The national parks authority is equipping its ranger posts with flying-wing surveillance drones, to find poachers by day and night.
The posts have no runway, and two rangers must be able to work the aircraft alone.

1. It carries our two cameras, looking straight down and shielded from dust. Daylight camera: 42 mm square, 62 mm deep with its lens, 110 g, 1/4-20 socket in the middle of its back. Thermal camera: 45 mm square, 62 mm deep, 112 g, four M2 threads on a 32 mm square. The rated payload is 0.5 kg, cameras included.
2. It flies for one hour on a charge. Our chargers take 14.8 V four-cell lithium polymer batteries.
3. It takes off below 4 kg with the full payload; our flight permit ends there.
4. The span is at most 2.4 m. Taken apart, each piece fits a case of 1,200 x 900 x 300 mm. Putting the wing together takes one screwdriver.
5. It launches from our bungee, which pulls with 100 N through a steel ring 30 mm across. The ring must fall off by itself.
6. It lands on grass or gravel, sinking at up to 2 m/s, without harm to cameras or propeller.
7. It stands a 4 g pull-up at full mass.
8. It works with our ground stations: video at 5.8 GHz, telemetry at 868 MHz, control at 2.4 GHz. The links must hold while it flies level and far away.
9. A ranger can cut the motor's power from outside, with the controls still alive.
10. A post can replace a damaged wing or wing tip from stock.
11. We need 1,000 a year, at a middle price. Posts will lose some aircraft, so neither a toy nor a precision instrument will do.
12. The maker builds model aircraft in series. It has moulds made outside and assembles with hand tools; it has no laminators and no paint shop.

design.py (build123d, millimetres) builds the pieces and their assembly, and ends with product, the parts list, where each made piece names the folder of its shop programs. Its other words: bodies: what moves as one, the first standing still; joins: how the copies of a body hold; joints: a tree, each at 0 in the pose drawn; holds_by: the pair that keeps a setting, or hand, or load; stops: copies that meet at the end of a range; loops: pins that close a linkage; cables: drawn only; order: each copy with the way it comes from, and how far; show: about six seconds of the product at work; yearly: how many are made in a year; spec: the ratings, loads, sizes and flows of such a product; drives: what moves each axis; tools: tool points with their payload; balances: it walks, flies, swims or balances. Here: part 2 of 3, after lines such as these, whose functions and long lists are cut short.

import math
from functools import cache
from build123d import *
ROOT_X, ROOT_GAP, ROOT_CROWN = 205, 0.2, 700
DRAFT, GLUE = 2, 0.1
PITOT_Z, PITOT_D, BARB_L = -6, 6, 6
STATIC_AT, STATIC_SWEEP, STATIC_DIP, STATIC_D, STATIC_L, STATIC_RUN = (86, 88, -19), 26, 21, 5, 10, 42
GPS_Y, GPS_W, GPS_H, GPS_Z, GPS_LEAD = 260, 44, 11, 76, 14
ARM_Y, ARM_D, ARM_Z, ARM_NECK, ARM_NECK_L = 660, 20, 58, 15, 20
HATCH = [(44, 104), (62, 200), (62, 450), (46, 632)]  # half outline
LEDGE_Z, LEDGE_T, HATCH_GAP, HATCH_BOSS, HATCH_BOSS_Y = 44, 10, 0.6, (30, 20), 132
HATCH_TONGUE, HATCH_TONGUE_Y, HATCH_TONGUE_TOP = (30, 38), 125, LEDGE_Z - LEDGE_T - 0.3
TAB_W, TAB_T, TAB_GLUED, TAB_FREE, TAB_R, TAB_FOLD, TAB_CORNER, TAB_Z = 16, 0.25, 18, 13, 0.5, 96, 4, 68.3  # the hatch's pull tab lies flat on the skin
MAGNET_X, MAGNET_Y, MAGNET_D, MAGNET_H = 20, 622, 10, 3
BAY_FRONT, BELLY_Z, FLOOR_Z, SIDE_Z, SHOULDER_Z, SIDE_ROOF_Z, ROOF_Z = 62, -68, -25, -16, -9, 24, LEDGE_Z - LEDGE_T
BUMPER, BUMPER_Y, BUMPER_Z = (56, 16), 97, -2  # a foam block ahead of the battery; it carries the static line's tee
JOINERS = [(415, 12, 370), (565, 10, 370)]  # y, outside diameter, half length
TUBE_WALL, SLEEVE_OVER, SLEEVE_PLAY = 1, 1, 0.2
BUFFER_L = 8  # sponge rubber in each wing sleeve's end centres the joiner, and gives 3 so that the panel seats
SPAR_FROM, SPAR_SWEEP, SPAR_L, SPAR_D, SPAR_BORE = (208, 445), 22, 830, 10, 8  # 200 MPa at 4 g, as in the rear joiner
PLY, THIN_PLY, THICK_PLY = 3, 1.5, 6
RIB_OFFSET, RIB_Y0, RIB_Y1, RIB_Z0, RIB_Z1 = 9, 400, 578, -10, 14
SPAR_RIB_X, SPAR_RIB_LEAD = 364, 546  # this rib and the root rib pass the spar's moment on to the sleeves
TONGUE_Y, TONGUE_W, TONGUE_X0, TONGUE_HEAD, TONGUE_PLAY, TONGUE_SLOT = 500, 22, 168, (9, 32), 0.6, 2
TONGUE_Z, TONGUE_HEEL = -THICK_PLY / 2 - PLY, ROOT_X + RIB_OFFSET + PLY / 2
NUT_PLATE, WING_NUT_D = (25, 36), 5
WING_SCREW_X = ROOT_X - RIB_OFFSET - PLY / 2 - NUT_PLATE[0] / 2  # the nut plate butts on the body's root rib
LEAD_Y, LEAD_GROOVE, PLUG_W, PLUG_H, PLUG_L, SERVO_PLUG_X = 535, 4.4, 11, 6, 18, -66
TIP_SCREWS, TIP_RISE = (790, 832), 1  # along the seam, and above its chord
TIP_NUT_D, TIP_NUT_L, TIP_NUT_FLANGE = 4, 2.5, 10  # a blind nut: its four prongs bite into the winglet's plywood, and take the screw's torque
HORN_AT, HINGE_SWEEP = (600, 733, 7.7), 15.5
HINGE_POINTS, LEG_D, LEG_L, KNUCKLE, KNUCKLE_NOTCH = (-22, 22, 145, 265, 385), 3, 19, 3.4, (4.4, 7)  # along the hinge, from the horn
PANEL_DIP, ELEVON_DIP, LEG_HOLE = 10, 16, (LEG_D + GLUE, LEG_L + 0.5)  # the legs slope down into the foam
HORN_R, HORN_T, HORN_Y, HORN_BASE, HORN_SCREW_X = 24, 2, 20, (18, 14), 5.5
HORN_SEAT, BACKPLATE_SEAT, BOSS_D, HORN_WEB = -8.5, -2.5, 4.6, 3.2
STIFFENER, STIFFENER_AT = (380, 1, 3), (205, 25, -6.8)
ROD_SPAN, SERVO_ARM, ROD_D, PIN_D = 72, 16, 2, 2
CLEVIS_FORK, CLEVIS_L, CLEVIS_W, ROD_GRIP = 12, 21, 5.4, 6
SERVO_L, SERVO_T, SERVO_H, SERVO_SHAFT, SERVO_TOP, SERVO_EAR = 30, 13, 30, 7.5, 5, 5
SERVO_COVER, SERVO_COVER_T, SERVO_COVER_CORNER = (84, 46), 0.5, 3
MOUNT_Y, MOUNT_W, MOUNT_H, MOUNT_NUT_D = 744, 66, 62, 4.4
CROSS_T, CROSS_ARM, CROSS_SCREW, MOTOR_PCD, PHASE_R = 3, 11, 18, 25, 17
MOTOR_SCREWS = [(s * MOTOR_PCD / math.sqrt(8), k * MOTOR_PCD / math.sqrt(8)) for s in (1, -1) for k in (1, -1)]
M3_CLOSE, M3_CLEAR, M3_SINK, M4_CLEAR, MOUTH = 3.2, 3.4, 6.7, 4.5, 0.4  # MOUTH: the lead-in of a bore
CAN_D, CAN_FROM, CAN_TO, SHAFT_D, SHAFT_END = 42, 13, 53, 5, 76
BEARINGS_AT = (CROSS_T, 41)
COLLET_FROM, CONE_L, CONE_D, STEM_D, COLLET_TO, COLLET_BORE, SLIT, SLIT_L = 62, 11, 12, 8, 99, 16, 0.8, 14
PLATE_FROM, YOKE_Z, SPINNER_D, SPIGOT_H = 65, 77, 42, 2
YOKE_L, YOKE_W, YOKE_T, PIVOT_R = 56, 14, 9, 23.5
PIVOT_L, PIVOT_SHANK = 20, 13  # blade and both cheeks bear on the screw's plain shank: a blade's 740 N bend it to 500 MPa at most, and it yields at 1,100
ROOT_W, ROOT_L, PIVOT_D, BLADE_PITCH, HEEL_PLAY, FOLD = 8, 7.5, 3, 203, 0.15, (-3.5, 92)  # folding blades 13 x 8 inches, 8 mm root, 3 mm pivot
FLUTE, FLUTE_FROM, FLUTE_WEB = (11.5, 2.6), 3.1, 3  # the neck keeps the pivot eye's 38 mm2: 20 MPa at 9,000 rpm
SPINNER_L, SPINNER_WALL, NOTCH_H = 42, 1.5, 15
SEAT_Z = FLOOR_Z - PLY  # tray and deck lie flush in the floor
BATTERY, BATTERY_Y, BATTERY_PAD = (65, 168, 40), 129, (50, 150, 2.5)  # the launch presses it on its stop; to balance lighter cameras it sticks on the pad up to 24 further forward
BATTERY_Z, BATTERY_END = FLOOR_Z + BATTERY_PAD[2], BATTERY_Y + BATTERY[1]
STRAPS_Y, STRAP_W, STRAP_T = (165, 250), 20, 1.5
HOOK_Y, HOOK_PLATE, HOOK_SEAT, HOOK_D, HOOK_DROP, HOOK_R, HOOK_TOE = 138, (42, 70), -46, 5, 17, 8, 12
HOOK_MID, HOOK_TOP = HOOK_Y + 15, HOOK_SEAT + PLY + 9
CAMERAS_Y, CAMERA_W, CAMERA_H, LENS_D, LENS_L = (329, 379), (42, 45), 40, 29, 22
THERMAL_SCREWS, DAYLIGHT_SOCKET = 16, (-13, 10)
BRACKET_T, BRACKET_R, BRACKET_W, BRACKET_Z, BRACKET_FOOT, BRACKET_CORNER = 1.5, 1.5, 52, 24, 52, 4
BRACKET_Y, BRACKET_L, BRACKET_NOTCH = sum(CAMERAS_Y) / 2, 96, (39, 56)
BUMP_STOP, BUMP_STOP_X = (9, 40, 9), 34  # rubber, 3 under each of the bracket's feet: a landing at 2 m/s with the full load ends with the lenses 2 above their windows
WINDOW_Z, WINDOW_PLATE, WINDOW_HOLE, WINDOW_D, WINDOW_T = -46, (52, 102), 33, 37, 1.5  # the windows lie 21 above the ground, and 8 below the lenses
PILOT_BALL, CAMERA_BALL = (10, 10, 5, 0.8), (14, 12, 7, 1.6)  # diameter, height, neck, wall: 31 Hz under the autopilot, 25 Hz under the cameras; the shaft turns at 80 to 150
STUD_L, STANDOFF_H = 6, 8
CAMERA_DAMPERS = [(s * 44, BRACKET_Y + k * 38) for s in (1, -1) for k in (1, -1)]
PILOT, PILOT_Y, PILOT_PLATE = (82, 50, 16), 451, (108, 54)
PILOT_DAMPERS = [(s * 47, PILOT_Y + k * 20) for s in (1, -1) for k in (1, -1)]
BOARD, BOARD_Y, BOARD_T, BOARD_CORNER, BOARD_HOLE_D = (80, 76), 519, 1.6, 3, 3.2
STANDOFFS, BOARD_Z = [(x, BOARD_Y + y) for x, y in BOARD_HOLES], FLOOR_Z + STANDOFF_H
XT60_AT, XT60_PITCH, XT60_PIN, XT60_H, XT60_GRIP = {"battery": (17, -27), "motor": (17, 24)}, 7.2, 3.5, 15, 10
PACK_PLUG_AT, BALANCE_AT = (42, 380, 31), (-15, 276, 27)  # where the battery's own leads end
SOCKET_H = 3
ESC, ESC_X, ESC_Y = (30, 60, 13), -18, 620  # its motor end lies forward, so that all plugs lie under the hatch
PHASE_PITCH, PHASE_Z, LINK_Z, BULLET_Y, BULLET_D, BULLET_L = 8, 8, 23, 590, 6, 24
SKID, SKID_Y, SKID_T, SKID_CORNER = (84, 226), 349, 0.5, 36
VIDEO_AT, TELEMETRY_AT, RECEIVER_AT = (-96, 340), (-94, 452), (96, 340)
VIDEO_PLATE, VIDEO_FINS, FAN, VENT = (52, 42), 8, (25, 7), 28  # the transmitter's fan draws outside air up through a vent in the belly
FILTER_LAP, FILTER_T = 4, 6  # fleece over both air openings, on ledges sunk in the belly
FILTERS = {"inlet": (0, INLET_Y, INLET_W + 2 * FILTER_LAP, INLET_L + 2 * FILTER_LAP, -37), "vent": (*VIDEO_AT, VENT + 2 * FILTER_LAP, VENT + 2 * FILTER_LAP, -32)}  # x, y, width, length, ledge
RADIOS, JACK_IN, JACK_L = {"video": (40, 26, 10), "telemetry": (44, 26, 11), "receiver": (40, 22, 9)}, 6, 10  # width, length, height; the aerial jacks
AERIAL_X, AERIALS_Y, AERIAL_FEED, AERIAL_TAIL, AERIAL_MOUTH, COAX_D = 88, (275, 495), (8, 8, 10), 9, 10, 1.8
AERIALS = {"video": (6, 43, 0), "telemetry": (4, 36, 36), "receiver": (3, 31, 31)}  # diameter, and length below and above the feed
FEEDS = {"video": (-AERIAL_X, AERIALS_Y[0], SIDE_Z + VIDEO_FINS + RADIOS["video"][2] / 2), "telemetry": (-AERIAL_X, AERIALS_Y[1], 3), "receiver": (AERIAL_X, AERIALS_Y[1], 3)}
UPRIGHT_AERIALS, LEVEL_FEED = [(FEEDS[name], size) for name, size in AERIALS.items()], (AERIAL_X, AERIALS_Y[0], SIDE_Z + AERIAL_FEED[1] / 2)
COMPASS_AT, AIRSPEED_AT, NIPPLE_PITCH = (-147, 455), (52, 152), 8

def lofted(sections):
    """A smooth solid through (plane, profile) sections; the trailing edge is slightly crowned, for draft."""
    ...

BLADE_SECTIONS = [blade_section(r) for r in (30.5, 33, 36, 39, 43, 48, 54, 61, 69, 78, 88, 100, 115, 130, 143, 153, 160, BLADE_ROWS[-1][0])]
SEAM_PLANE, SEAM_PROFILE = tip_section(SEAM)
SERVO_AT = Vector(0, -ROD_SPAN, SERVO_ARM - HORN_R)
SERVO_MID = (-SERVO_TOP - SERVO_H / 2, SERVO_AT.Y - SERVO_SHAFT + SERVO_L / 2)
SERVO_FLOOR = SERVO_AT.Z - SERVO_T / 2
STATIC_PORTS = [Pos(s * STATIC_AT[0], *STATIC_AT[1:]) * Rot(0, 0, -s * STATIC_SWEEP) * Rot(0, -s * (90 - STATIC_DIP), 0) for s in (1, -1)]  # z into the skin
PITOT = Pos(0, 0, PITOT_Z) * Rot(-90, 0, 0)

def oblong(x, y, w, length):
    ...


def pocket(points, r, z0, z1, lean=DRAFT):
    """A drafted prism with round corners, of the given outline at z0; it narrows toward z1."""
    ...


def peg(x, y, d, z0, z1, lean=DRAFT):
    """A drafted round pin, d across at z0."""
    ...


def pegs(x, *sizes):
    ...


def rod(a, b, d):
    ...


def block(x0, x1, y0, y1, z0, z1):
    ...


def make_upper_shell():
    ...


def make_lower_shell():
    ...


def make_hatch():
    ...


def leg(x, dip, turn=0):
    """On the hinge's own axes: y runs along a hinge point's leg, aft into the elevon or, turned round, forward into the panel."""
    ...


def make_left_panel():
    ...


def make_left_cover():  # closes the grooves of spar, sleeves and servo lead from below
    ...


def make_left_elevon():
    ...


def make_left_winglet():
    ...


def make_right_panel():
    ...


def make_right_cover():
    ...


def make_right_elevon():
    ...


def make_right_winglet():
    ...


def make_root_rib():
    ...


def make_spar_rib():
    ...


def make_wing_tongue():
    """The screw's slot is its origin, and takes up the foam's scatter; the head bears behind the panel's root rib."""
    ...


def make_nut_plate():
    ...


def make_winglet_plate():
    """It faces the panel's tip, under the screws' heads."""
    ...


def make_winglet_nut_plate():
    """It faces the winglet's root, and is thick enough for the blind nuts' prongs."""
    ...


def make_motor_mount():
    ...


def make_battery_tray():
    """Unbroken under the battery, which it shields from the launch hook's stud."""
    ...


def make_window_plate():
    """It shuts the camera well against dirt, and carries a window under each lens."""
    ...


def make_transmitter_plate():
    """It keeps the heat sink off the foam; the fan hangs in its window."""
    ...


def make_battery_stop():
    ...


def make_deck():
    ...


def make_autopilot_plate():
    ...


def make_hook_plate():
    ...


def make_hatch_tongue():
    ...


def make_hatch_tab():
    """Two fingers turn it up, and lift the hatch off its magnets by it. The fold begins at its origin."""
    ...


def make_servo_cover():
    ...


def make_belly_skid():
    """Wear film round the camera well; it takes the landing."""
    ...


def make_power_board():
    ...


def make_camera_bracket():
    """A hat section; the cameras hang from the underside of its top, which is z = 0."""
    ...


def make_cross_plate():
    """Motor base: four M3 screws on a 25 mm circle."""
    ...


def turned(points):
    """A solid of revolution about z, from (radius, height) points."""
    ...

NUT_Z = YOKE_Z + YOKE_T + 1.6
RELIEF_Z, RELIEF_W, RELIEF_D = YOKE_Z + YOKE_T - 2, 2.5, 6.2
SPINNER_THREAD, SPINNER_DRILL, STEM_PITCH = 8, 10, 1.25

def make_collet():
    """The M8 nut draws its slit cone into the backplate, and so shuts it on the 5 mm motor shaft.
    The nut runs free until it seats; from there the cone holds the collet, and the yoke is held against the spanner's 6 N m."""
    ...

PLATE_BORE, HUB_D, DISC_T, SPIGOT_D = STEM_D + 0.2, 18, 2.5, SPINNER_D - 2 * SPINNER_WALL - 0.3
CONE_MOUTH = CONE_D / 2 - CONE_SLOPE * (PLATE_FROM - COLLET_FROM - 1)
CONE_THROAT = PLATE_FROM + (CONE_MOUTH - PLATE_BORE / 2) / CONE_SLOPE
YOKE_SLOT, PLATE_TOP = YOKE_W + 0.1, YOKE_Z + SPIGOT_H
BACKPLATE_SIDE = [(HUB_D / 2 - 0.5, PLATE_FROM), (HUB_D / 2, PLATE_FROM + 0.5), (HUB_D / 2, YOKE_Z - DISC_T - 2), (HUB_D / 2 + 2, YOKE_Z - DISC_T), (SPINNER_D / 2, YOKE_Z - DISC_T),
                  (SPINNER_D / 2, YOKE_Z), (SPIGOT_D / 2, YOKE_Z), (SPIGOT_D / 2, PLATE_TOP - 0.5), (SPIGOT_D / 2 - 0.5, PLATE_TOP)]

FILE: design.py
@cache
def make_backplate():
    with BuildPart() as p:
        add(turned([(CONE_MOUTH, PLATE_FROM), *BACKPLATE_SIDE, (PLATE_BORE / 2, PLATE_TOP), (PLATE_BORE / 2, CONE_THROAT)]))
        with Locations((0, 0, PLATE_TOP)):
            Box(2 * SPINNER_D, YOKE_SLOT, 2 * SPIGOT_H, mode=Mode.SUBTRACT)  # the slot drives the yoke
    return p.part


FORK_X, FORK_W, PIVOT_HOLE, YOKE_BORE = PIVOT_R - ROOT_W / 2 - HEEL_PLAY, ROOT_W + 0.3, PIVOT_D + 0.1, STEM_D + 0.1


@cache
def make_yoke():
    """The blades' heels stop against the ends of its forks."""
    with BuildPart() as p:
        with BuildSketch(Plane.XZ):
            SlotOverall(YOKE_L, YOKE_T)
            with GridLocations(2 * PIVOT_R, 0, 2, 1):
                Circle(PIVOT_HOLE / 2, mode=Mode.SUBTRACT)
        extrude(amount=YOKE_W / 2, both=True)
        with Locations((0, 0, YOKE_T / 2)):
            CounterSinkHole(YOKE_BORE / 2, YOKE_BORE / 2 + MOUTH, counter_sink_angle=90)
        with GridLocations(2 * FORK_X + 20, 0, 2, 1):
            Box(20, FORK_W, 2 * YOKE_T, mode=Mode.SUBTRACT)
    return p.part


ROD_L, ROD_THREAD, HOOK_THREAD = ROD_SPAN - 2 * (CLEVIS_L - ROD_GRIP), 10, 16


@cache
def make_pushrod():
    with BuildPart() as p:
        Cylinder(ROD_D / 2, ROD_L, align=(Align.CENTER, Align.CENTER, Align.MIN))
    return p.part


@cache
def make_launch_hook():
    """The threaded end is its origin; the toe points aft, so that the bungee's ring falls off."""
    with BuildPart() as p:
        with BuildLine() as path:
            FilletPolyline((0, 0, 0), (0, 0, -HOOK_DROP - HOOK_R), (0, HOOK_R + HOOK_TOE, -HOOK_DROP - HOOK_R), radius=HOOK_R)
        with BuildSketch():
            Circle(HOOK_D / 2)
        sweep(path=path.wire())
    return p.part


# ================================================================ plastic mouldings
def blade_pivot():
    return rod((0, -ROOT_W / 2 - 1, 0), (0, 60, 0), PIVOT_D + 0.2)


def blade_flute(up):
    """Cores out root and neck, along the pull of the blade."""
    return pocket(oblong(FLUTE_FROM + FLUTE[0] / 2, 0, *FLUTE), 1.2, up * FLUTE_WEB / 2, up * ROOT_W, -DRAFT)


@cache
def make_blade():
    """The pivot is its origin; it folds aft, toward +z. It turns anticlockwise seen from behind, so that its drag tightens the hub nut.
    Blades are weighed and fitted in pairs within 0.05 g."""
    h = ROOT_W / 2
    with BuildPart() as p:
        with BuildSketch(Plane.XZ) as s:
            Polygon((-h, -h), (ROOT_L, -h), (ROOT_L, h), (-h, h), align=None)
            fillet(s.vertices().sort_by_distance((-h, h))[0], h - 0.1)
            fillet(s.vertices().sort_by_distance((-h, -h))[0], 1.5)
        extrude(amount=h, both=True)
        add(lofted(BLADE_SECTIONS))
        add([blade_pivot(), blade_flute(1), blade_flute(-1)], mode=Mode.SUBTRACT)
    return p.part


SPINNER_SEAT, SPINNER_TIP = COLLET_TO - YOKE_Z, 6.5


def spinner_notch():
    return pocket(oblong(0, 0, 2 * SPINNER_D, YOKE_W + 1.4), 0, 0, NOTCH_H, 3)


def spinner_room():
    """The inside of the cone, round the boss that stands on the collet."""
    r, top = SPINNER_D / 2, SPINNER_L - SPINNER_WALL
    with BuildPart() as p:
        with BuildSketch(Plane.XZ) as s:
            with BuildLine():
                ThreePointArc((SPINNER_TIP - 0.4, top), (r - 6, 23.4), (r - SPINNER_WALL, 0))
                Polyline((r - SPINNER_WALL, 0), (0, 0), (0, SPINNER_SEAT), (4.2, SPINNER_SEAT), (4.5, top), (SPINNER_TIP - 0.4, top))
            make_face()
            fillet(s.vertices().group_by(Axis.Y)[-1], 0.6)
        revolve(axis=Axis.Z)
    return p.part


@cache
def make_spinner():
    r = SPINNER_D / 2
    with BuildPart() as p:
        with BuildSketch(Plane.XZ):
            with BuildLine():
                ThreePointArc((r, 0), (r - 4.6, 24), (SPINNER_TIP, SPINNER_L))
                Polyline((SPINNER_TIP, SPINNER_L), (0, SPINNER_L), (0, 0), (r, 0))
            make_face()
        revolve(axis=Axis.Z)
        fillet(p.edges().filter_by(GeomType.CIRCLE).sort_by(Axis.Z)[-1], 2)
        add([spinner_room(), spinner_notch()], mode=Mode.SUBTRACT)
        add([peg(0, 0, 6, SPINNER_SEAT + SPINNER_WALL, SPINNER_L + 1, -1), rod((0, 0, 0), (0, 0, SPINNER_L), M3_CLEAR)], mode=Mode.SUBTRACT)
    return p.part


HORN_FOOT = HORN_SEAT - HORN_T


def horn_screw_hole(side):
    return rod((side * HORN_SCREW_X, HORN_Y, HORN_FOOT - 1), (side * HORN_SCREW_X, HORN_Y, HORN_SEAT + 30), 2.4)


@cache
def make_horn():
    """The hinge line is its x axis."""
    front, rear = HORN_Y - HORN_BASE[1] / 2, HORN_Y + HORN_BASE[1] / 2
    with BuildPart() as p:
        with BuildSketch(Plane.YZ):
            Polygon((front, HORN_FOOT), (rear, HORN_FOOT), (rear, HORN_SEAT), (front, HORN_SEAT), align=None)
        extrude(amount=HORN_BASE[0] / 2)
        draft(p.faces().sort_by(Axis.X)[1:-1], Plane.YZ, 0.5)
        with BuildSketch(Plane.YZ) as s:
            Polygon((front + 0.5, HORN_FOOT + 1), (-10.5, -HORN_R - 4), (3, -HORN_R - 4), (rear - 0.5, HORN_FOOT), (rear - 0.5, HORN_FOOT + 1), align=None)
            fillet(s.vertices().sort_by(Axis.Y)[:2], 3)
            with Locations((0, -HORN_R)):
                Circle(PIN_D / 2 + 0.1, mode=Mode.SUBTRACT)
        extrude(amount=HORN_T / 2)
        with BuildSketch(Plane.YZ):  # a thicker web, clear of the clevis
            Polygon((front + 1.5, HORN_FOOT + 0.5), (4, 6.5 - HORN_R), (4, -HORN_R - 2), (rear - 1.5, HORN_FOOT), (rear - 1.5, HORN_FOOT + 0.5), align=None)
        extrude(amount=HORN_WEB / 2)
        add(horn_screw_hole(1), mode=Mode.SUBTRACT)
        mirror(about=Plane.YZ)
    return p.part


def horn_plate_holes():
    return pegs(HORN_SCREW_X, 0, 1.8, HORN_SEAT - BACKPLATE_SEAT, 0.5, 0.5)


@cache
def make_horn_plate():
    """Its bosses pass through the elevon and take the horn's screws."""
    with BuildPart() as p:
        with BuildSketch():
            Rectangle(*HORN_BASE)
        extrude(amount=HORN_T)
        add(pegs(HORN_SCREW_X, 0, BOSS_D, 0, HORN_SEAT - BACKPLATE_SEAT, 1))
        add(horn_plate_holes(), mode=Mode.SUBTRACT)
    return p.part


# ================================================================ bought parts
@cache
def screw(d, length, head_d, head_h, kind="pan"):
    r, top = d / 2, head_d / 2
    head = {"pan": [(r, 0), (top, 0), (top, 0.45 * head_h), (0.6 * top, head_h), (0, head_h)],
            "cap": [(r, 0), (top, 0), (top, head_h - 0.3), (top - 0.25, head_h), (0, head_h)],
            "sunk": [(r, -head_h), (top, 0), (0, 0)]}[kind]
    with BuildPart() as p:
        add(turned([(0, -length), (0.76 * r, -length), (r, 0.24 * r - length), *head]))
        with BuildSketch(Plane.XY.offset(head[-1][1])):
            if kind == "pan":
                for angle in (0, 90):
                    Rectangle(0.9 * d, 0.25 * d, rotation=angle)
            else:
                RegularPolygon(0.4 * d, 6)
        extrude(amount=-0.4 * d, mode=Mode.SUBTRACT)
    return p.part


@cache
def nut(d, flats, high, collar=0):
    with BuildPart() as p:
        with BuildSketch():
            RegularPolygon(flats / 2, 6, major_radius=False)
        extrude(amount=high)
        if collar:
            add(rod((0, 0, high), (0, 0, high + collar), 0.92 * flats))
        Cylinder(d / 2, 4 * high, mode=Mode.SUBTRACT)
    return p.part


@cache
def tube(d, bore, length, edge=0.0):
    r, b = d / 2, bore / 2
    return turned([(b, 0), (r - edge, 0), (r, edge), (r, length - edge), (r - edge, length), (b, length)] if edge else [(b, 0), (r, 0), (r, length), (b, length)])


@cache
def blind_nut(d, barrel, length, flange):  # its four prongs are left off
    return turned([(d / 2, -length), (barrel / 2, -length), (barrel / 2, 0), (flange / 2, 0), (flange / 2, 1), (d / 2, 1)])


@cache
def damping_ball(d, high, neck, wall):
    """Hollow; its necks snap into the plywood below and the plate above."""
    n, lip, bore, top = neck / 2, neck / 2 + 1.2, neck / 2 - wall, high + THIN_PLY
    with BuildPart() as p:
        with BuildSketch(Plane.XZ):
            with BuildLine():
                Polyline((bore, wall), (bore, -PLY - 2), (n, -PLY - 2), (lip, -PLY - 0.6), (lip, -PLY), (n, -PLY), (n, 0), (lip, 0))
                ThreePointArc((lip, 0), (d / 2, high / 2), (lip, high))
                Polyline((lip, high), (n, high), (n, top), (lip, top), (lip, top + 0.6), (n, top + 2), (bore, top + 2), (bore, high - wall))
                ThreePointArc((bore, high - wall), (d / 2 - wall, high / 2), (bore, wall))
            make_face()
        revolve(axis=Axis.Z)
    return p.part


@cache
def make_bump_stop():
    with BuildPart() as p:
        Box(*BUMP_STOP, align=(Align.CENTER, Align.CENTER, Align.MIN))
    return p.part


def hinge_shank(start):
    """Along y; its barbs are left off"""
    return Rot(-90, 0, 0) * turned([(0, start), (LEG_D / 2, start), (LEG_D / 2, LEG_L - 3), (0.4, LEG_L), (0, LEG_L)])


@cache
def make_hinge_fork():
    with BuildPart() as p:
        add([rod((-KNUCKLE / 2, 0, 0), (KNUCKLE / 2, 0, 0), KNUCKLE), hinge_shank(0)])
        add(block(-0.65, 0.65, -2, 2.2, -2, 2), mode=Mode.SUBTRACT)
        add(rod((-KNUCKLE / 2, 0, 0), (KNUCKLE / 2, 0, 0), 1))  # its steel pin
    return p.part


@cache
def make_hinge_eye():
    with BuildPart() as p:
        add([rod((-0.6, 0, 0), (0.6, 0, 0), KNUCKLE), block(-0.6, 0.6, 0, 2.5, -1.2, 1.2), hinge_shank(2.2)])
        add(rod((-1, 0, 0), (1, 0, 0), 1.05), mode=Mode.SUBTRACT)
    return p.part


@cache
def make_standoff():
    with BuildPart() as p:
        with BuildSketch():
            RegularPolygon(5.5 / 2, 6, major_radius=False)
        extrude(amount=STANDOFF_H)
        add(rod((0, 0, 0), (0, 0, -STUD_L), 3))
        add(rod((0, 0, STANDOFF_H), (0, 0, STANDOFF_H - STUD_L), 3), mode=Mode.SUBTRACT)
    return p.part


@cache
def case(w, length, high, r=2):
    with BuildPart() as p:
        with BuildSketch():
            RectangleRounded(w, length, r)
        extrude(amount=high)
        chamfer(p.edges().group_by(Axis.Z)[-1], min(1, high / 5))
    return p.part


STACK_FROM, STACK_TO, STACK_D, TOOTH_W, SLOTS, POLES = 17, 42, 35, 2.6, 12, 14


@cache
def make_motor_stator():
    (front, rear), seat = BEARINGS_AT, (11 - 0.006) / 2  # 685 bearings, lightly pressed in
    with BuildPart() as p:
        add(turned([(seat, front), (CAN_D / 2 - 1.5, front), (CAN_D / 2, front + 3), (CAN_D / 2, CAN_FROM - 1), (CAN_D / 2 - 2, CAN_FROM - 1), (CAN_D / 2 - 2, front + 7),
                    (7.5, front + 7), (7.5, rear + 4.5), (seat, rear + 4.5), (seat, rear), (4.7, rear), (4.7, front + 5), (seat, front + 5)]))
        with BuildSketch(Plane.XY.offset(STACK_FROM)):
            Circle(STACK_D / 2)
            Circle(STACK_D / 2 - 1.2, mode=Mode.SUBTRACT)
            with PolarLocations(STACK_D / 2, SLOTS, 180 / SLOTS):
                Rectangle(4, 1.5, mode=Mode.SUBTRACT)
            with PolarLocations(12, SLOTS):
                Rectangle(9.6, TOOTH_W)
            Circle(9)
            Circle(6, mode=Mode.SUBTRACT)
        extrude(amount=STACK_TO - STACK_FROM)
        with Locations((0, 0, front)):
            with Locations(*MOTOR_SCREWS):
                Cylinder(1.5, 13, mode=Mode.SUBTRACT)
            with PolarLocations(12, 4):
                Box(5, 7, 20, mode=Mode.SUBTRACT)
    return p.part


@cache
def make_motor_winding():
    with BuildPart() as p:
        with BuildSketch(Plane.XY.offset(STACK_FROM - 3)):
            Circle(STACK_D / 2 - 1.6)
            Circle(9.2, mode=Mode.SUBTRACT)
            with PolarLocations(STACK_D / 2 - 2.5, SLOTS, 180 / SLOTS):
                Rectangle(8, 0.8, mode=Mode.SUBTRACT)
        extrude(amount=STACK_TO - STACK_FROM + 6)
        with Locations((0, 0, (STACK_FROM + STACK_TO) / 2)):
            with PolarLocations(12, SLOTS):
                Box(12, TOOTH_W, STACK_TO - STACK_FROM, mode=Mode.SUBTRACT)
    return p.part


@cache
def make_motor_bell():
    r, s, seat = CAN_D / 2, SHAFT_D / 2, BEARINGS_AT[1] + 5
    with BuildPart() as p:
        add(turned([(0, 1), (s, 1), (s, CROSS_T - 0.65), (1.6, CROSS_T - 0.65), (1.6, CROSS_T), (s, CROSS_T), (s, seat), (3.4, seat), (3.4, seat + 2), (r - 1.3, seat + 2), (r - 1.3, CAN_FROM),
                    (r, CAN_FROM), (r, CAN_TO - 4), (r - 4, CAN_TO), (s, CAN_TO), (s, SHAFT_END - 0.4), (s - 0.4, SHAFT_END), (0, SHAFT_END)]))
        with BuildSketch(Plane.XY.offset(STACK_FROM)):
            with PolarLocations(STACK_D / 2 + 1.45, POLES):
                Rectangle(2, 6.5)
        extrude(amount=STACK_TO - STACK_FROM)
        with Locations((0, 0, CAN_TO - 2)):
            with PolarLocations(11.5, 6):
                Cylinder(3.5, 8, mode=Mode.SUBTRACT)
    return p.part


@cache
def clip(groove, outside, thick):
    """An E-clip, open toward +x."""
    with BuildPart() as p:
        with BuildSketch():
            Circle(outside / 2)
            Circle(groove / 2, mode=Mode.SUBTRACT)
            Rectangle(outside, 0.85 * groove, align=(Align.MIN, Align.CENTER), mode=Mode.SUBTRACT)
        extrude(amount=thick)
    return p.part


@cache
def make_servo_case():
    """The shaft is its x axis, and the arm swings at x = 0."""
    ear = -SERVO_TOP - 7
    with BuildPart() as p:
        add(block(-SERVO_TOP - SERVO_H, -SERVO_TOP, -SERVO_SHAFT, SERVO_L - SERVO_SHAFT, -SERVO_T / 2, SERVO_T / 2))
        fillet(p.edges().filter_by(Axis.X), 1)
        add(block(ear - 1, ear + 1, -SERVO_SHAFT - SERVO_EAR, SERVO_L - SERVO_SHAFT + SERVO_EAR, 1 - SERVO_T / 2, SERVO_T / 2 - 1))
        add(rod((-SERVO_TOP, 0, 0), (-3.2, 0, 0), 10))
        add([rod((ear - 2, y, 0), (ear + 2, y, 0), 2.4) for y in (-SERVO_SHAFT - SERVO_EAR / 2, SERVO_L - SERVO_SHAFT + SERVO_EAR / 2)], mode=Mode.SUBTRACT)
        add(rod((-12, 0, 0), (0, 0, 0), 6.05), mode=Mode.SUBTRACT)
    return p.part


@cache
def make_servo_arm():
    """The output shaft, with the arm on its 25-tooth spline."""
    with BuildPart() as p:
        with BuildSketch(Plane.YZ):
            Polygon((-3.5, 0), (-2.4, -SERVO_ARM), (2.4, -SERVO_ARM), (3.5, 0), align=None)
            with Locations((0, -SERVO_ARM)):
                Circle(2.4)
                Circle(PIN_D / 2 + 0.05, mode=Mode.SUBTRACT)
        extrude(amount=1, both=True)
        add([rod((-11.9, 0, 0), (-3, 0, 0), 6), rod((-3.1, 0, 0), (1.5, 0, 0), 8), rod((1, 0, 0), (2.8, 0, 0), 4.5)])
    return p.part


@cache
def make_clevis():
    with BuildPart() as p:
        add(block(-CLEVIS_W / 2, CLEVIS_W / 2, -2.5, CLEVIS_FORK + 1.5, -2.5, 2.5))
        fillet(p.edges().filter_by(Axis.X).group_by(Axis.Y)[0], 2.4)
        add(rod((0, CLEVIS_FORK, 0), (0, CLEVIS_L, 0), 4.4))
        add([block(-1.15, 1.15, -3, CLEVIS_FORK, -3, 3), rod((-3, 0, 0), (3, 0, 0), PIN_D + 0.05)], mode=Mode.SUBTRACT)
        add(rod((0, CLEVIS_FORK, 0), (0, CLEVIS_L, 0), ROD_D), mode=Mode.SUBTRACT)
    return p.part


PIN_GROOVE = CLEVIS_W / 2 + 0.1


@cache
def make_clevis_pin():
    """The middle of the clevis is its origin; the groove takes a DIN 6799 clip of 1.5."""
    r, head, end = PIN_D / 2, -CLEVIS_W / 2, PIN_GROOVE + 0.45
    return turned([(0, head - 0.8), (1.6, head - 0.8), (1.6, head), (r, head), (r, PIN_GROOVE), (0.75, PIN_GROOVE), (0.75, end), (r, end), (r, end + 0.5), (r - 0.3, end + 0.8), (0, end + 0.8)])


@cache
def make_stiffener():
    with BuildPart() as p:
        Box(*STIFFENER)
    return p.part


@cache
def make_lead_socket():
    """It meets its plug at x = 0. Contacts and key are left off"""
    with BuildPart() as p:
        add(block(-PLUG_L, -0.3, -PLUG_W / 2, PLUG_W / 2, -PLUG_H / 2, PLUG_H / 2))
        add(block(-8, 0, -3.99, 3.99, -1.49, 1.49), mode=Mode.SUBTRACT)
    return p.part


@cache
def make_lead_plug():
    with BuildPart() as p:
        add(block(-7, 1, -4, 4, -1.5, 1.5))
        chamfer(p.edges().group_by(Axis.X)[0], 0.6)
        add(block(0.3, PLUG_L, -PLUG_W / 2, PLUG_W / 2, -PLUG_H / 2, PLUG_H / 2))
    return p.part


def xt60_outline(w, length):
    """The bevelled end keys the plug."""
    return [(-length / 2, -w / 2), (length / 2 - w / 3, -w / 2), (length / 2, -w / 6), (length / 2, w / 6), (length / 2 - w / 3, w / 2), (-length / 2, w / 2)]


@cache
def make_xt60_male():
    """Two pins in a shroud, whose mouth is its top."""
    with BuildPart() as p:
        with BuildSketch():
            Polygon(*xt60_outline(8.1, 15.5), align=None)
        extrude(amount=XT60_H)
        with BuildSketch(Plane.XY.offset(XT60_H)):
            Polygon(*xt60_outline(6.3, 13.7), align=None)
        extrude(amount=-8, mode=Mode.SUBTRACT)
        with Locations((0, 0, XT60_H - 1)):
            with GridLocations(XT60_PITCH, 0, 2, 1):
                Cylinder(XT60_PIN / 2, 8, align=(Align.CENTER, Align.CENTER, Align.MAX))
    return p.part


@cache
def make_xt60_female():
    """Its nose, with the two contacts, lies under z = 0."""
    with BuildPart() as p:
        with BuildSketch():
            Polygon(*xt60_outline(8.1, 15.5), align=None)
        extrude(amount=XT60_GRIP)
        with BuildSketch():
            Polygon(*xt60_outline(6.32, 13.72), align=None)
        extrude(amount=-7.5)
        with GridLocations(XT60_PITCH, 0, 2, 1):
            Cylinder(XT60_PIN / 2, 8, align=(Align.CENTER, Align.CENTER, Align.MAX), mode=Mode.SUBTRACT)
    return p.part


@cache
def make_arming_socket():  # a round panel socket with two 4 mm contacts; the plugs on its leads pass through its hole
    with BuildPart() as p:
        add(turned([(0, -ARM_NECK_L), (ARM_NECK / 2, -ARM_NECK_L), (ARM_NECK / 2, 0), (ARM_D / 2, 0), (ARM_D / 2, 3), (0, 3)]))
        with GridLocations(XT60_PITCH, 0, 2, 1):
            Cylinder(2, 20, mode=Mode.SUBTRACT)
    return p.part


@cache
def make_arming_plug():
    """Its knob stands 15 above the skin, and the fingers pull under its head."""
    r = ARM_D / 2 - 0.5
    with BuildPart() as p:
        add(turned([(0, 3), (r, 3), (r, 6), (r - 3.5, 9), (r - 3.5, 16), (r - 1, 18), (r - 1, 20), (r - 2, 21), (0, 21)]))
        with GridLocations(XT60_PITCH, 0, 2, 1):
            Cylinder(2.01, 18)
    return p.part


@cache
def make_battery():
    with BuildPart() as p:
        Box(*BATTERY, align=(Align.CENTER, Align.MIN, Align.MIN))
        fillet(p.edges().filter_by(Axis.Y), 2)
    return p.part


@cache
def make_strap():
    """The part that is threaded through the tray and glued under it, so that it can't pull out; the battery's underside is z = 0."""
    under = BATTERY_Z - SEAT_Z
    with BuildPart() as p:
        with BuildSketch(Plane.XZ) as s:
            with Locations((0, BATTERY[2])):
                Rectangle(BATTERY[0] + 2 * STRAP_T, BATTERY[2] + under + STRAP_T, align=(Align.CENTER, Align.MAX))
                Rectangle(BATTERY[0], BATTERY[2] + under, align=(Align.CENTER, Align.MAX), mode=Mode.SUBTRACT)
            fillet(s.vertices().group_by(Axis.Y)[0], STRAP_T)
        extrude(amount=STRAP_W / 2, both=True)
    return p.part


@cache
def make_strap_tail():
    """The same strap's free end: over the battery, through the buckle and back on itself."""
    x, w = BATTERY[0] / 2 + STRAP_T, STRAP_W / 2
    with BuildPart() as p:
        add([block(-x, x, -w, w, 0, STRAP_T), block(4 - x, x - 6, -w, w, STRAP_T, 2 * STRAP_T), block(x - 12, x - 2, -w - 2.5, w + 2.5, 0, 2.5)])
    return p.part


def camera(w, socket, holes):
    """Its back is z = 0, and it looks down."""
    with BuildPart() as p:
        with BuildSketch():
            RectangleRounded(w, w, 3)
        extrude(amount=-CAMERA_H)
        front = -CAMERA_H - LENS_L
        add(turned([(0, -CAMERA_H), (LENS_D / 2 - 2, -CAMERA_H), (LENS_D / 2 - 2, front + 12), (LENS_D / 2, front + 12), (LENS_D / 2, front), (LENS_D / 2 - 2, front), (LENS_D / 2 - 4, front + 2), (0, front + 1)]))
        with Locations(socket):
            Box(7, 4, 2 * SOCKET_H)
        add([rod((x, y, 0), (x, y, -7), d) for x, y, d in holes], mode=Mode.SUBTRACT)
    return p.part


THERMAL_HOLES = [(s * THERMAL_SCREWS, k * THERMAL_SCREWS, 2) for s in (1, -1) for k in (1, -1)]
PILOT_SOCKETS = {"gps": (0, -16), "airspeed": (28, -16), "receiver": (28, -4), "telemetry": (-28, -16), "compass": (-28, 0), "logic": (-28, 16), "signals": (-10, 16), "camera": (-14, -16)}


@cache
def make_daylight_camera():
    return camera(CAMERA_W[0], DAYLIGHT_SOCKET, [(0, 0, 6.35)])


@cache
def make_thermal_camera():
    return camera(CAMERA_W[1], (0, 0), THERMAL_HOLES)


@cache
def make_autopilot():
    with BuildPart() as p:
        add(case(*PILOT, 5))
        with Locations(*[(x, y, PILOT[2]) for x, y in PILOT_SOCKETS.values()]):
            Box(10, 4.5, 2 * SOCKET_H)
    return p.part


@cache
def make_speed_controller():
    with BuildPart() as p:
        add(case(ESC[0], ESC[1], ESC[2] - 3))
        with Locations((0, 6, ESC[2] - 1.5)):
            with GridLocations(4, 0, 7, 1):
                Box(1.5, 40, 3)
    return p.part


@cache
def radio(w, length, high, ends, socket=10):
    """A box with a socket toward +x; at its other end, an aerial jack with its lead's plug looks each way along y that ends gives."""
    x = JACK_IN - w / 2
    with BuildPart() as p:
        add(case(w, length, high))
        add(block(w / 2 - 1, w / 2 + SOCKET_H, -socket / 2, socket / 2, high / 2 - 2, high / 2 + 2))
        add([rod((x, 0, high / 2), (x, end * (length / 2 + JACK_L), high / 2), 6.5) for end in ends])
    return p.part


@cache
def aerial(d, below, above):
    """A sleeved dipole along z; its coaxial lead leaves the feed toward +x."""
    with BuildPart() as p:
        add(tube(d, 0, below + above, 0.5).moved(Pos(0, 0, -below)))
        Box(*AERIAL_FEED)
        add(rod((0, 0, 0), (AERIAL_TAIL, 0, 0), 3))
    return p.part


@cache
def make_video_transmitter():
    """It stands on the fins of its heat sink, with the fan below them."""
    w, length = RADIOS["video"][:2]
    with BuildPart() as p:
        with BuildSketch():
            RectangleRounded(FAN[0], FAN[0], 2)
            Circle(FAN[0] / 2 - 1, mode=Mode.SUBTRACT)
            Circle(5)
            Rectangle(2, FAN[0] - 1)
        extrude(amount=-FAN[1])
        with GridLocations(0, (length - 2.5) / 6, 1, 7):
            Box(w - 2, 1.2, VIDEO_FINS, align=(Align.CENTER, Align.CENTER, Align.MIN))
        add(Pos(0, 0, VIDEO_FINS) * radio(*RADIOS["video"], (-1,), 18))
    return p.part


@cache
def make_airspeed_sensor():
    """One nipple takes the pitot's pressure, the other the static ports'."""
    with BuildPart() as p:
        add(case(18, 24, 10))
        add([*(rod((s * NIPPLE_PITCH / 2, 0, 5), (s * NIPPLE_PITCH / 2, -12 - BARB_L, 5), 3) for s in (1, -1)), block(-5, 5, 11, 12 + SOCKET_H, 3, 7)])
    return p.part


@cache
def make_static_port():
    """Its face is z = 0, flush with the skin."""
    return turned([(0.5, 0), (STATIC_D / 2, 0), (STATIC_D / 2, STATIC_L - MOUTH), (STATIC_D / 2 - MOUTH, STATIC_L), (1.5, STATIC_L), (1.5, STATIC_L + BARB_L), (0.5, STATIC_L + BARB_L)])


TEE_L = 9


@cache
def make_hose_tee():
    with BuildPart() as p:
        add([rod((-TEE_L, 0, 0), (TEE_L, 0, 0), 3.2), rod((0, 0, 0), (0, 0, TEE_L), 3), block(-2.5, 2.5, -2, 2, BUMPER_Z, -BUMPER_Z)])
        add([rod((-TEE_L, 0, 0), (TEE_L, 0, 0), 1.8), rod((0, 0, 0), (0, 0, TEE_L), 1.6)], mode=Mode.SUBTRACT)
    return p.part


@cache
def make_pitot():
    """Its mouth is z = 0, level with the nose's tip, and is coned at 30 degrees so that it takes slanting air."""
    r, end = PITOT_D / 2, BAY_FRONT
    return turned([(r - 0.2, 0), (r, 0), (r, end - MOUTH), (r - MOUTH, end), (1.5, end), (1.5, end + BARB_L), (0.8, end + BARB_L), (0.8, end - 1), (r - 1, end - 2), (r - 1, 3)])


# ================================================================ places
AIR = Pos(0, 0, SKID_T - BELLY_Z)  # it lies on its belly skid
SIDES = {"left": 1, "right": -1}
SHAFT = AIR * Plane((0, MOUNT_Y, 0), (1, 0, 0), (0, 1, 0)).location
PIVOTS = [SHAFT * Rot(0, 0, a) * Pos(PIVOT_R, 0, YOKE_Z + YOKE_T / 2) for a in (0, 180)]
CORNERS = [(s * CROSS_SCREW, k * CROSS_SCREW) for s in (1, -1) for k in (1, -1)]
PILOT_Z = FLOOR_Z + PILOT_BALL[1] + THIN_PLY
BOARD_TOP, ESC_Z = BOARD_Z + BOARD_T, FLOOR_Z + 5
PHASES_X, LINKS_X = [ESC_X + k * PHASE_PITCH for k in (-1, 0, 1)], (XT60_PITCH / 2, -XT60_PITCH / 2)
FLIP, ALONG_X, ALONG_Y = Rot(180, 0, 0), Rot(0, 90, 0), Rot(-90, 0, 0)


def hinge(s):
    """x runs along the hinge toward the left wing tip, on both sides."""
    return AIR * Pos(s * HORN_AT[0], *HORN_AT[1:]) * Rot(0, 0, s * HINGE_SWEEP)


def seam(s):
    """x runs aft, z out of the wing tip."""
    o, z = SEAM_PLANE.origin, SEAM_PLANE.z_dir
    return AIR * Plane((s * o.X, 0, o.Z), (0, 1, 0), (s * z.X, 0, z.Z)).location


def tip_plate(s, z, thick):
    return seam(s) * Pos(0, 0, z) * (Pos(0, 0, thick) * FLIP if s < 0 else Pos())


def outward(s):
    """x points toward that side's tip."""
    return Rot(0, 0, 90 - 90 * s)


def servo_plug(s):
    return hinge(s) * Pos(s * SERVO_PLUG_X, SERVO_AT.Y, -HORN_AT[2]) * outward(s)


def clevis_pin(s, y):
    """z points inboard."""
    return hinge(s) * Pos(0, y, -HORN_R) * Rot(0, -90 * s, 0) * outward(s)


def up(x, y, z):
    return AIR * Pos(x, y, z)


def on_board(name, z):
    return up(0, BOARD_Y, BOARD_TOP + z) * Pos(XT60_AT[name])


def spot(place, *local):
    return [round(v, 3) for v in (place * Pos(*local)).position] if local else [round(v, 3) for v in place.position]


def way(place, *local):
    return [round(v, 5) for v in (place * Pos(*local)).position - place.position]


if __name__ == "__main__":
    both_sides = SIDES.values()
    (front_y, front_d, front_half), (rear_y, rear_d, rear_half) = JOINERS
    sleeve = lambda d, length: tube(d + SLEEVE_OVER, d + SLEEVE_PLAY, length)
    joiner = lambda d, half: tube(d, d - 2 * TUBE_WALL, 2 * half, 0.5)
    fleece = lambda x, y, w, length, z: up(x, y, z) * block(-w / 2, w / 2, -length / 2, length / 2, -FILTER_T, 0)
    m3_nut, m3_lock_nut, m3x6 = nut(3, 5.5, 2.4), nut(3, 5.5, 2.4, 1.6), screw(3, 6, 5.6, 2.4)
    magnet, bullet, window = tube(MAGNET_D, 0, MAGNET_H, 0.2), tube(BULLET_D, 0, BULLET_L, 0.5), tube(WINDOW_D, 0, WINDOW_T, 0.2)
    assembly = Compound(children=[
        AIR * make_lower_shell(),  # Lower shell-1
        AIR * make_upper_shell(),  # Upper shell-1
        AIR * make_hatch(),  # Hatch-1
        AIR * make_left_panel(),  # Left panel-1
        AIR * make_right_panel(),  # Right panel-1
        AIR * make_left_cover(),  # Left cover-1
        AIR * make_right_cover(),  # Right cover-1
        AIR * make_left_elevon(),  # Left elevon-1
        AIR * make_right_elevon(),  # Right elevon-1
        AIR * make_left_winglet(),  # Left winglet-1
        AIR * make_right_winglet(),  # Right winglet-1
        up(0, SKID_Y, BELLY_Z - SKID_T) * make_belly_skid(),  # Belly skid-1
        fleece(*FILTERS["inlet"]),  # Inlet filter-1
        fleece(*FILTERS["vent"]),  # Vent filter-1
        up(0, HATCH_TONGUE_Y, HATCH_TONGUE_TOP - PLY) * make_hatch_tongue(),  # Hatch tongue-1
        up(0, HATCH[-1][1] - HATCH_GAP, LEDGE_Z) * Rot(-DRAFT, 0, 0) * Pos(0, 0, TAB_Z - LEDGE_Z) * Rot(90, 180, 0) * make_hatch_tab(),  # Hatch tab-1
        *[up(s * MAGNET_X, MAGNET_Y, z) * magnet for z in (LEDGE_Z - MAGNET_H, LEDGE_Z) for s in both_sides],  # Magnet
        up(-front_half, front_y, 0) * ALONG_X * joiner(front_d, front_half),  # Front joiner-1
        up(-rear_half, rear_y, 0) * ALONG_X * joiner(rear_d, rear_half),  # Rear joiner-1
        up(1 - ROOT_X, front_y, 0) * ALONG_X * sleeve(front_d, 2 * ROOT_X - 2),  # Front body sleeve-1

        up(1 - ROOT_X, rear_y, 0) * ALONG_X * sleeve(rear_d, 2 * ROOT_X - 2),  # Rear body sleeve-1
        *[up(s * (ROOT_X + 1), front_y, 0) * outward(s) * ALONG_X * sleeve(front_d, front_half + BUFFER_L - ROOT_X - 1) for s in both_sides],  # Front wing sleeve
        *[up(s * (ROOT_X + 1), rear_y, 0) * outward(s) * ALONG_X * sleeve(rear_d, rear_half + BUFFER_L - ROOT_X - 1) for s in both_sides],  # Rear wing sleeve
        *[up(s * front_half, front_y, 0) * outward(s) * ALONG_X * tube(front_d, 0, BUFFER_L) for s in both_sides],  # Front buffer
        *[up(s * rear_half, rear_y, 0) * outward(s) * ALONG_X * tube(rear_d, 0, BUFFER_L) for s in both_sides],  # Rear buffer
        *[up(s * SPAR_FROM[0], SPAR_FROM[1], 0) * Rot(0, 0, s * SPAR_SWEEP) * outward(s) * ALONG_X * tube(SPAR_D, SPAR_BORE, SPAR_L) for s in both_sides],  # Spar
        *[up(s * (ROOT_X + k * RIB_OFFSET) - PLY / 2, 0, 0) * Plane.YZ.location * make_root_rib() for k in (-1, 1) for s in both_sides],  # Root rib
        *[up(s * SPAR_RIB_X - THICK_PLY / 2, 0, 0) * Plane.YZ.location * make_spar_rib() for s in both_sides],  # Spar rib
        *[up(s * WING_SCREW_X, TONGUE_Y, TONGUE_Z) * outward(s) * make_wing_tongue() for s in both_sides],  # Wing tongue
        *[up(s * WING_SCREW_X, TONGUE_Y, -THICK_PLY / 2) * make_nut_plate() for s in both_sides],  # Nut plate
        *[up(s * WING_SCREW_X, TONGUE_Y, THICK_PLY / 2) * blind_nut(4, WING_NUT_D, 5, 15) for s in both_sides],  # Wing nut
        *[up(s * WING_SCREW_X, TONGUE_Y, TONGUE_Z) * FLIP * screw(4, 10, 8, 3.1) for s in both_sides],  # Wing screw
        *[up(s * ROOT_X, LEAD_Y, 0) * outward(s) * make_lead_socket() for s in both_sides],  # Root socket
        *[up(s * ROOT_X, LEAD_Y, 0) * outward(s) * make_lead_plug() for s in both_sides],  # Root plug
        *[servo_plug(s) * make_lead_socket() for s in both_sides],  # Servo socket
        *[servo_plug(s) * make_lead_plug() for s in both_sides],  # Servo plug
        *[tip_plate(s, -THIN_PLY, THIN_PLY) * make_winglet_plate() for s in both_sides],  # Winglet plate
        *[tip_plate(s, 0, PLY) * make_winglet_nut_plate() for s in both_sides],  # Winglet nut plate
        *[seam(s) * Pos(y, s * TIP_RISE, PLY) * blind_nut(3, TIP_NUT_D, TIP_NUT_L, TIP_NUT_FLANGE) for s in both_sides for y in TIP_SCREWS],  # Winglet nut
        *[seam(s) * Pos(y, s * TIP_RISE, -THIN_PLY) * FLIP * m3x6 for s in both_sides for y in TIP_SCREWS],  # Winglet screw
        *[hinge(s) * leg(s * x, PANEL_DIP, 180) * make_hinge_fork() for s in both_sides for x in HINGE_POINTS],  # Hinge fork
        *[hinge(s) * leg(s * x, ELEVON_DIP) * make_hinge_eye() for s in both_sides for x in HINGE_POINTS],  # Hinge eye
        *[hinge(s) * Pos(s * STIFFENER_AT[0], *STIFFENER_AT[1:]) * make_stiffener() for s in both_sides],  # Stiffener
        *[hinge(s) * make_horn() for s in both_sides],  # Horn
        *[hinge(s) * Pos(0, HORN_Y, BACKPLATE_SEAT) * make_horn_plate() for s in both_sides],  # Horn plate
        *[hinge(s) * Pos(k * HORN_SCREW_X, HORN_Y, HORN_FOOT) * FLIP * screw(2.2, 6.5, 4.2, 1.8) for s in both_sides for k in (1, -1)],  # Horn screw
        *[hinge(s) * Pos(SERVO_AT) * Rot(0, 90 - 90 * s, 0) * make_servo_case() for s in both_sides],  # Servo case
        *[hinge(s) * Pos(SERVO_AT) * outward(s) * make_servo_arm() for s in both_sides],  # Servo arm
        *[hinge(s) * Pos(-s * (SERVO_TOP + SERVO_COVER[0] / 2), SERVO_MID[1], SERVO_FLOOR - SERVO_COVER_T) * make_servo_cover() for s in both_sides],  # Servo cover
        *[hinge(s) * Pos(0, -(ROD_SPAN + ROD_L) / 2, -HORN_R) * ALONG_Y * make_pushrod() for s in both_sides],  # Pushrod
        *[hinge(s) * Pos(0, y, -HORN_R) * Rot(0, 0, a) * make_clevis() for s in both_sides for y, a in ((-ROD_SPAN, 0), (0, 180))],  # Clevis
        *[hinge(s) * Pos(0, y, -HORN_R) * ALONG_Y * nut(ROD_D, 4, 1.6) for s in both_sides for y in (CLEVIS_L - ROD_SPAN, -CLEVIS_L - 1.6)],  # Rod nut
        *[clevis_pin(s, y) * make_clevis_pin() for s in both_sides for y in (-ROD_SPAN, 0)],  # Clevis pin
        *[clevis_pin(s, y) * Pos(0, 0, PIN_GROOVE + 0.02) * clip(1.5, 4, 0.4) for s in both_sides for y in (-ROD_SPAN, 0)],  # Clevis clip
        SHAFT * Pos(0, 0, -THICK_PLY) * make_motor_mount(),  # Motor mount-1
        *[SHAFT * Pos(x, y, -THICK_PLY) * FLIP * blind_nut(3, MOUNT_NUT_D, 4, 13) for x, y in CORNERS],  # Mount nut
        *[SHAFT * Pos(x, y, CROSS_T) * screw(3, 10, 5.5, 3, "cap") for x, y in CORNERS],  # Mount screw
        SHAFT * make_cross_plate(),  # Cross plate-1
        *[SHAFT * Pos(x, y, 0) * FLIP * screw(3, 8, M3_SINK, 1.85, "sunk") for x, y in MOTOR_SCREWS],  # Motor screw
        SHAFT * make_motor_stator(),  # Motor stator-1
        SHAFT * make_motor_winding(),  # Motor winding-1
        SHAFT * make_motor_bell(),  # Motor bell-1
        *[SHAFT * Pos(0, 0, z) * tube(11, 7.1, 5, 0.3) for z in BEARINGS_AT],  # Bearing outer ring
        *[SHAFT * Pos(0, 0, z) * tube(6.9, SHAFT_D, 5) for z in BEARINGS_AT],  # Bearing inner ring
        SHAFT * Pos(0, 0, CROSS_T - 0.62) * clip(3.2, 7, 0.6),  # Shaft clip-1
        SHAFT * make_collet(),  # Collet-1
        SHAFT * make_backplate(),  # Backplate-1
        SHAFT * Pos(0, 0, YOKE_Z + YOKE_T / 2) * make_yoke(),  # Yoke-1
        SHAFT * Pos(0, 0, YOKE_Z + YOKE_T) * tube(16, 8.4, 1.6),  # Hub washer-1
        SHAFT * Pos(0, 0, NUT_Z) * nut(STEM_D, 13, 6.8),  # Hub nut-1
        *[place * make_blade() for place in PIVOTS],  # Blade
        *[place * ALONG_Y * Pos(0, 0, YOKE_W / 2) * screw(PIVOT_D, PIVOT_L, 5.5, 3, "cap") for place in PIVOTS],  # Pivot screw
        *[place * ALONG_Y * Pos(0, 0, -YOKE_W / 2) * FLIP * m3_lock_nut for place in PIVOTS],  # Pivot nut
        SHAFT * Pos(0, 0, YOKE_Z) * make_spinner(),  # Spinner-1
        SHAFT * Pos(0, 0, COLLET_TO + SPINNER_WALL) * screw(3, 8, 5.5, 3, "cap"),  # Spinner screw-1
        up(0, 0, SEAT_Z) * make_battery_tray(),  # Battery tray-1
        up(0, BATTERY_END + PLY, FLOOR_Z) * Plane.XZ.location * make_battery_stop(),  # Battery stop-1
        up(0, BATTERY_Y, FLOOR_Z) * block(-BATTERY_PAD[0] / 2, BATTERY_PAD[0] / 2, 0, BATTERY_PAD[1], 0, BATTERY_PAD[2]),  # Battery pad-1
        up(0, BATTERY_Y, BATTERY_Z) * make_battery(),  # Battery-1
        up(*PACK_PLUG_AT) * Rot(90, 0, 0) * make_xt60_female(),  # Battery plug-1
        up(*PACK_PLUG_AT) * Rot(90, 0, 0) * Pos(0, 0, -XT60_H) * make_xt60_male(),  # Battery socket-1
        up(*BALANCE_AT) * Rot(90, 0, 0) * case(15, 5, 8, 1.5),  # Balance plug-1
        *[up(0, y, BATTERY_Z) * make_strap() for y in STRAPS_Y],  # Strap
        *[up(0, y, BATTERY_Z + BATTERY[2]) * make_strap_tail() for y in STRAPS_Y],  # Strap tail
        up(0, HOOK_MID, HOOK_SEAT) * make_hook_plate(),  # Hook plate-1
        up(0, HOOK_Y, HOOK_TOP) * make_launch_hook(),  # Launch hook-1
        *[up(0, HOOK_Y, z) * tube(10, 5.3, 1) for z in (HOOK_SEAT - 1, HOOK_SEAT + PLY)],  # Hook washer
        up(0, HOOK_Y, HOOK_SEAT - 1 - 2.7) * nut(HOOK_D, 8, 2.7),  # Hook nut-1
        up(0, HOOK_Y, HOOK_SEAT + PLY + 1) * nut(HOOK_D, 8, 4.7, 1.5),  # Hook lock nut-1
        up(0, 0, SEAT_Z) * make_deck(),  # Deck-1
        *[up(x, y, FLOOR_Z) * damping_ball(*PILOT_BALL) for x, y in PILOT_DAMPERS],  # Damper
        *[up(x, y, FLOOR_Z) * damping_ball(*CAMERA_BALL) for x, y in CAMERA_DAMPERS],  # Camera damper
        *[up(s * BUMP_STOP_X, BRACKET_Y, FLOOR_Z) * make_bump_stop() for s in both_sides],  # Bump stop
        *[up(x, y, FLOOR_Z) * make_standoff() for x, y in STANDOFFS],  # Standoff
        *[up(x, y, SEAT_Z - 2.4) * m3_nut for x, y in STANDOFFS],  # Stud nut
        *[up(x, y, BOARD_TOP) * m3x6 for x, y in STANDOFFS],  # Board screw
        up(0, BRACKET_Y, WINDOW_Z) * make_window_plate(),  # Window plate-1
        up(0, CAMERAS_Y[0], WINDOW_Z - WINDOW_T) * window,  # Daylight window-1
        up(0, CAMERAS_Y[1], WINDOW_Z - WINDOW_T) * window,  # Thermal window-1
        up(0, BRACKET_Y, BRACKET_Z) * make_camera_bracket(),  # Camera bracket-1
        up(0, CAMERAS_Y[0], BRACKET_Z) * make_daylight_camera(),  # Daylight camera-1
        up(0, CAMERAS_Y[0], BRACKET_Z + BRACKET_T) * screw(6.35, 7.9, 12, 3.5),  # Camera screw-1
        up(0, CAMERAS_Y[1], BRACKET_Z) * make_thermal_camera(),  # Thermal camera-1
        *[up(x, CAMERAS_Y[1] + y, BRACKET_Z + BRACKET_T) * screw(2, 6, 4, 1.6) for x, y, _ in THERMAL_HOLES],  # Core screw
        up(0, PILOT_Y, PILOT_Z - THIN_PLY) * make_autopilot_plate(),  # Autopilot plate-1
        up(0, PILOT_Y, PILOT_Z) * make_autopilot(),  # Autopilot-1
        up(0, BOARD_Y, BOARD_Z) * make_power_board(),  # Power board-1
        on_board("battery", 0) * make_xt60_male(),  # Power socket-1
        on_board("battery", XT60_H) * make_xt60_female(),  # Power plug-1
        on_board("motor", XT60_GRIP) * FLIP * make_xt60_female(),  # Motor socket-1
        on_board("motor", XT60_GRIP + XT60_H) * FLIP * make_xt60_male(),  # Motor plug-1
        up(ESC_X, ESC_Y, FLOOR_Z) * make_speed_controller(),  # Speed controller-1
        *[up(x, BULLET_Y, PHASE_Z) * ALONG_Y * bullet for x in PHASES_X],  # Phase plug
        *[up(x, BULLET_Y, LINK_Z) * ALONG_Y * bullet for x in LINKS_X],  # Arming lead plug
        up(0, ARM_Y, ARM_Z) * make_arming_socket(),  # Arming socket-1
        up(0, ARM_Y, ARM_Z) * make_arming_plug(),  # Arming plug-1
        up(0, GPS_Y, GPS_Z) * case(GPS_W, GPS_W, GPS_H, 5),  # Satellite receiver-1
        up(*VIDEO_AT, SIDE_Z - PLY) * make_transmitter_plate(),  # Transmitter plate-1
        up(*VIDEO_AT, SIDE_Z) * make_video_transmitter(),  # Video transmitter-1
        up(*TELEMETRY_AT, SIDE_Z) * radio(*RADIOS["telemetry"], (1,)),  # Telemetry radio-1
        up(*RECEIVER_AT, SIDE_Z) * outward(-1) * radio(*RADIOS["receiver"], (1, -1)),  # Control receiver-1
        up(*FEEDS["video"]) * outward(-1) * aerial(*AERIALS["video"]),  # Video aerial-1
        up(*FEEDS["telemetry"]) * outward(-1) * aerial(*AERIALS["telemetry"]),  # Telemetry aerial-1
        up(*FEEDS["receiver"]) * aerial(*AERIALS["receiver"]),  # Receiver aerial-1
        up(*LEVEL_FEED) * Plane.YZ.location * aerial(*AERIALS["receiver"]),  # Receiver aerial-2
        up(*COMPASS_AT, SHOULDER_Z) * case(18, 16, 5),  # Compass-1
        up(*AIRSPEED_AT, FLOOR_Z) * make_airspeed_sensor(),  # Airspeed sensor-1
        *[AIR * port * make_static_port() for port in STATIC_PORTS],  # Static port
        up(0, BUMPER_Y, 0) * make_hose_tee(),  # Hose tee-1
        AIR * PITOT * make_pitot(),  # Pitot tube-1
    ])


# ================================================================ product
def copies(name, *numbers):
    return [f"{name}-{n}" for n in numbers]


def made(name, material, finish, **more):
    return {name: {"folder": name.lower().replace(" ", "_"), "material": material, "finish": finish, **more}}


def bought(name, what, finish, material, grams, **more):
    return {name: {"bought": what, "finish": finish, "material": material, "grams": grams, **more}}


def carbon(name, d, bore, length, use=""):
    return bought(name, f"carbon tube {d:g} x {bore:g} x {length:g}{use}", "black plastic", "carbon fibre", round(1.55e-3 * math.pi / 4 * (d * d - bore * bore) * length, 1))


def thread(male, d, pitch, a, b):
    return {"male": male, "d": d, "pitch": pitch, "from": list(a), "to": list(b)}


MOTOR = "brushless outrunner motor 4250, 650 rpm/V, 14.8 V 750 W"
SERVO = "metal-geared servo 30 x 13 x 30, 6 V, 0.45 N m, 0.15 s/60 deg"
HINGE_POINT = "nylon hinge point 3 x 38, barbed, with a steel pin"
STRAP = "hook-and-loop cinch strap 20 x 350 with buckle"
BULLET = "4 mm bullet plug and socket 60 A, sleeved"
# Screws and plain nuts that run in metal are set with thread locker, but for the hub nut, which must run free
PIECES = {
    **{k: v for name in ("Lower shell", "Upper shell", "Hatch", *(f"{hand} {part}" for part in ("panel", "cover", "elevon", "winglet") for hand in ("Left", "Right")))
       for k, v in made(name, "foam", "#f4f3ee plastic").items()},
    **{k: v for name in ("Root rib", "Spar rib", "Wing tongue", "Nut plate", "Winglet plate", "Motor mount", "Battery tray", "Battery stop", "Deck", "Autopilot plate", "Hook plate", "Hatch tongue",
                                "Window plate", "Transmitter plate", "Winglet nut plate")
       for k, v in made(name, "plywood", "plywood").items()},
    **made("Hatch tab", "PET", "#f4f3ee plastic", flexible=True),
    **made("Servo cover", "PET", "white plastic"),
    **made("Belly skid", "PET", "clear"),
    **made("Power board", "FR4", "green plastic"),
    **made("Camera bracket", "aluminium 5052-H32", "aluminium"),
    **made("Cross plate", "aluminium 6061-T6", "aluminium"),
    **made("Collet", "aluminium 7075-T6", "aluminium", threads=[thread(True, STEM_D, STEM_PITCH, (0, 0, COLLET_TO), (0, 0, RELIEF_Z + RELIEF_W)), thread(False, 3, 0.5, (0, 0, COLLET_TO), (0, 0, COLLET_TO - SPINNER_THREAD))]),
    **made("Backplate", "aluminium 6061-T6", "aluminium"),
    **made("Yoke", "aluminium 7075-T6", "aluminium"),
    **made("Pushrod", "stainless steel 304", "stainless steel"),
    **made("Launch hook", "stainless steel 304", "stainless steel"),
    **made("Blade", "PA6-GF30", "black plastic"),
    **made("Spinner", "ASA", "black plastic"),
    **made("Horn", "PA6-GF30", "white plastic"),
    **made("Horn plate", "PA6", "white plastic"),
    **{k: v for name, (_, d, half) in zip(("Front", "Rear"), JOINERS) for k, v in {
        **carbon(f"{name} joiner", d, d - 2 * TUBE_WALL, 2 * half),
        **carbon(f"{name} body sleeve", d + SLEEVE_OVER, d + SLEEVE_PLAY, 2 * ROOT_X - 2, f", sleeve for a joiner of {d}"),
        **carbon(f"{name} wing sleeve", d + SLEEVE_OVER, d + SLEEVE_PLAY, half + BUFFER_L - ROOT_X - 1, f", sleeve for a joiner of {d}"),
        **bought(f"{name} buffer", f"sponge rubber cord {d} x {BUFFER_L}", "black rubber", "rubber", 0.3)}.items()},
    **carbon("Spar", SPAR_D, SPAR_BORE, SPAR_L),
    **bought("Stiffener", "carbon strip 3 x 1 x 380", "black plastic", "carbon fibre", 1.8),
    **bought("Motor stator", MOTOR, "aluminium", "steel", 70, threads=[thread(False, 3, 0.5, (x, y, CROSS_T), (x, y, CROSS_T + 6.5)) for x, y in MOTOR_SCREWS]),
    **bought("Motor winding", MOTOR, "copper", "copper", 45),
    **bought("Motor bell", MOTOR, "black paint", "steel", 85),
    **bought("Servo case", SERVO, "black plastic", "ABS", 22),
    **bought("Servo arm", SERVO, "white plastic", "PA6", 3),
    **bought("Clevis", "M2 nylon clevis", "white plastic", "PA6", 0.6, threads=[thread(False, ROD_D, 0.4, (0, CLEVIS_L, 0), (0, CLEVIS_FORK, 0))]),
    **bought("Clevis pin", "clevis pin 2 x 6.8, grooved for a clip", "stainless steel", "stainless steel 304", 0.2),
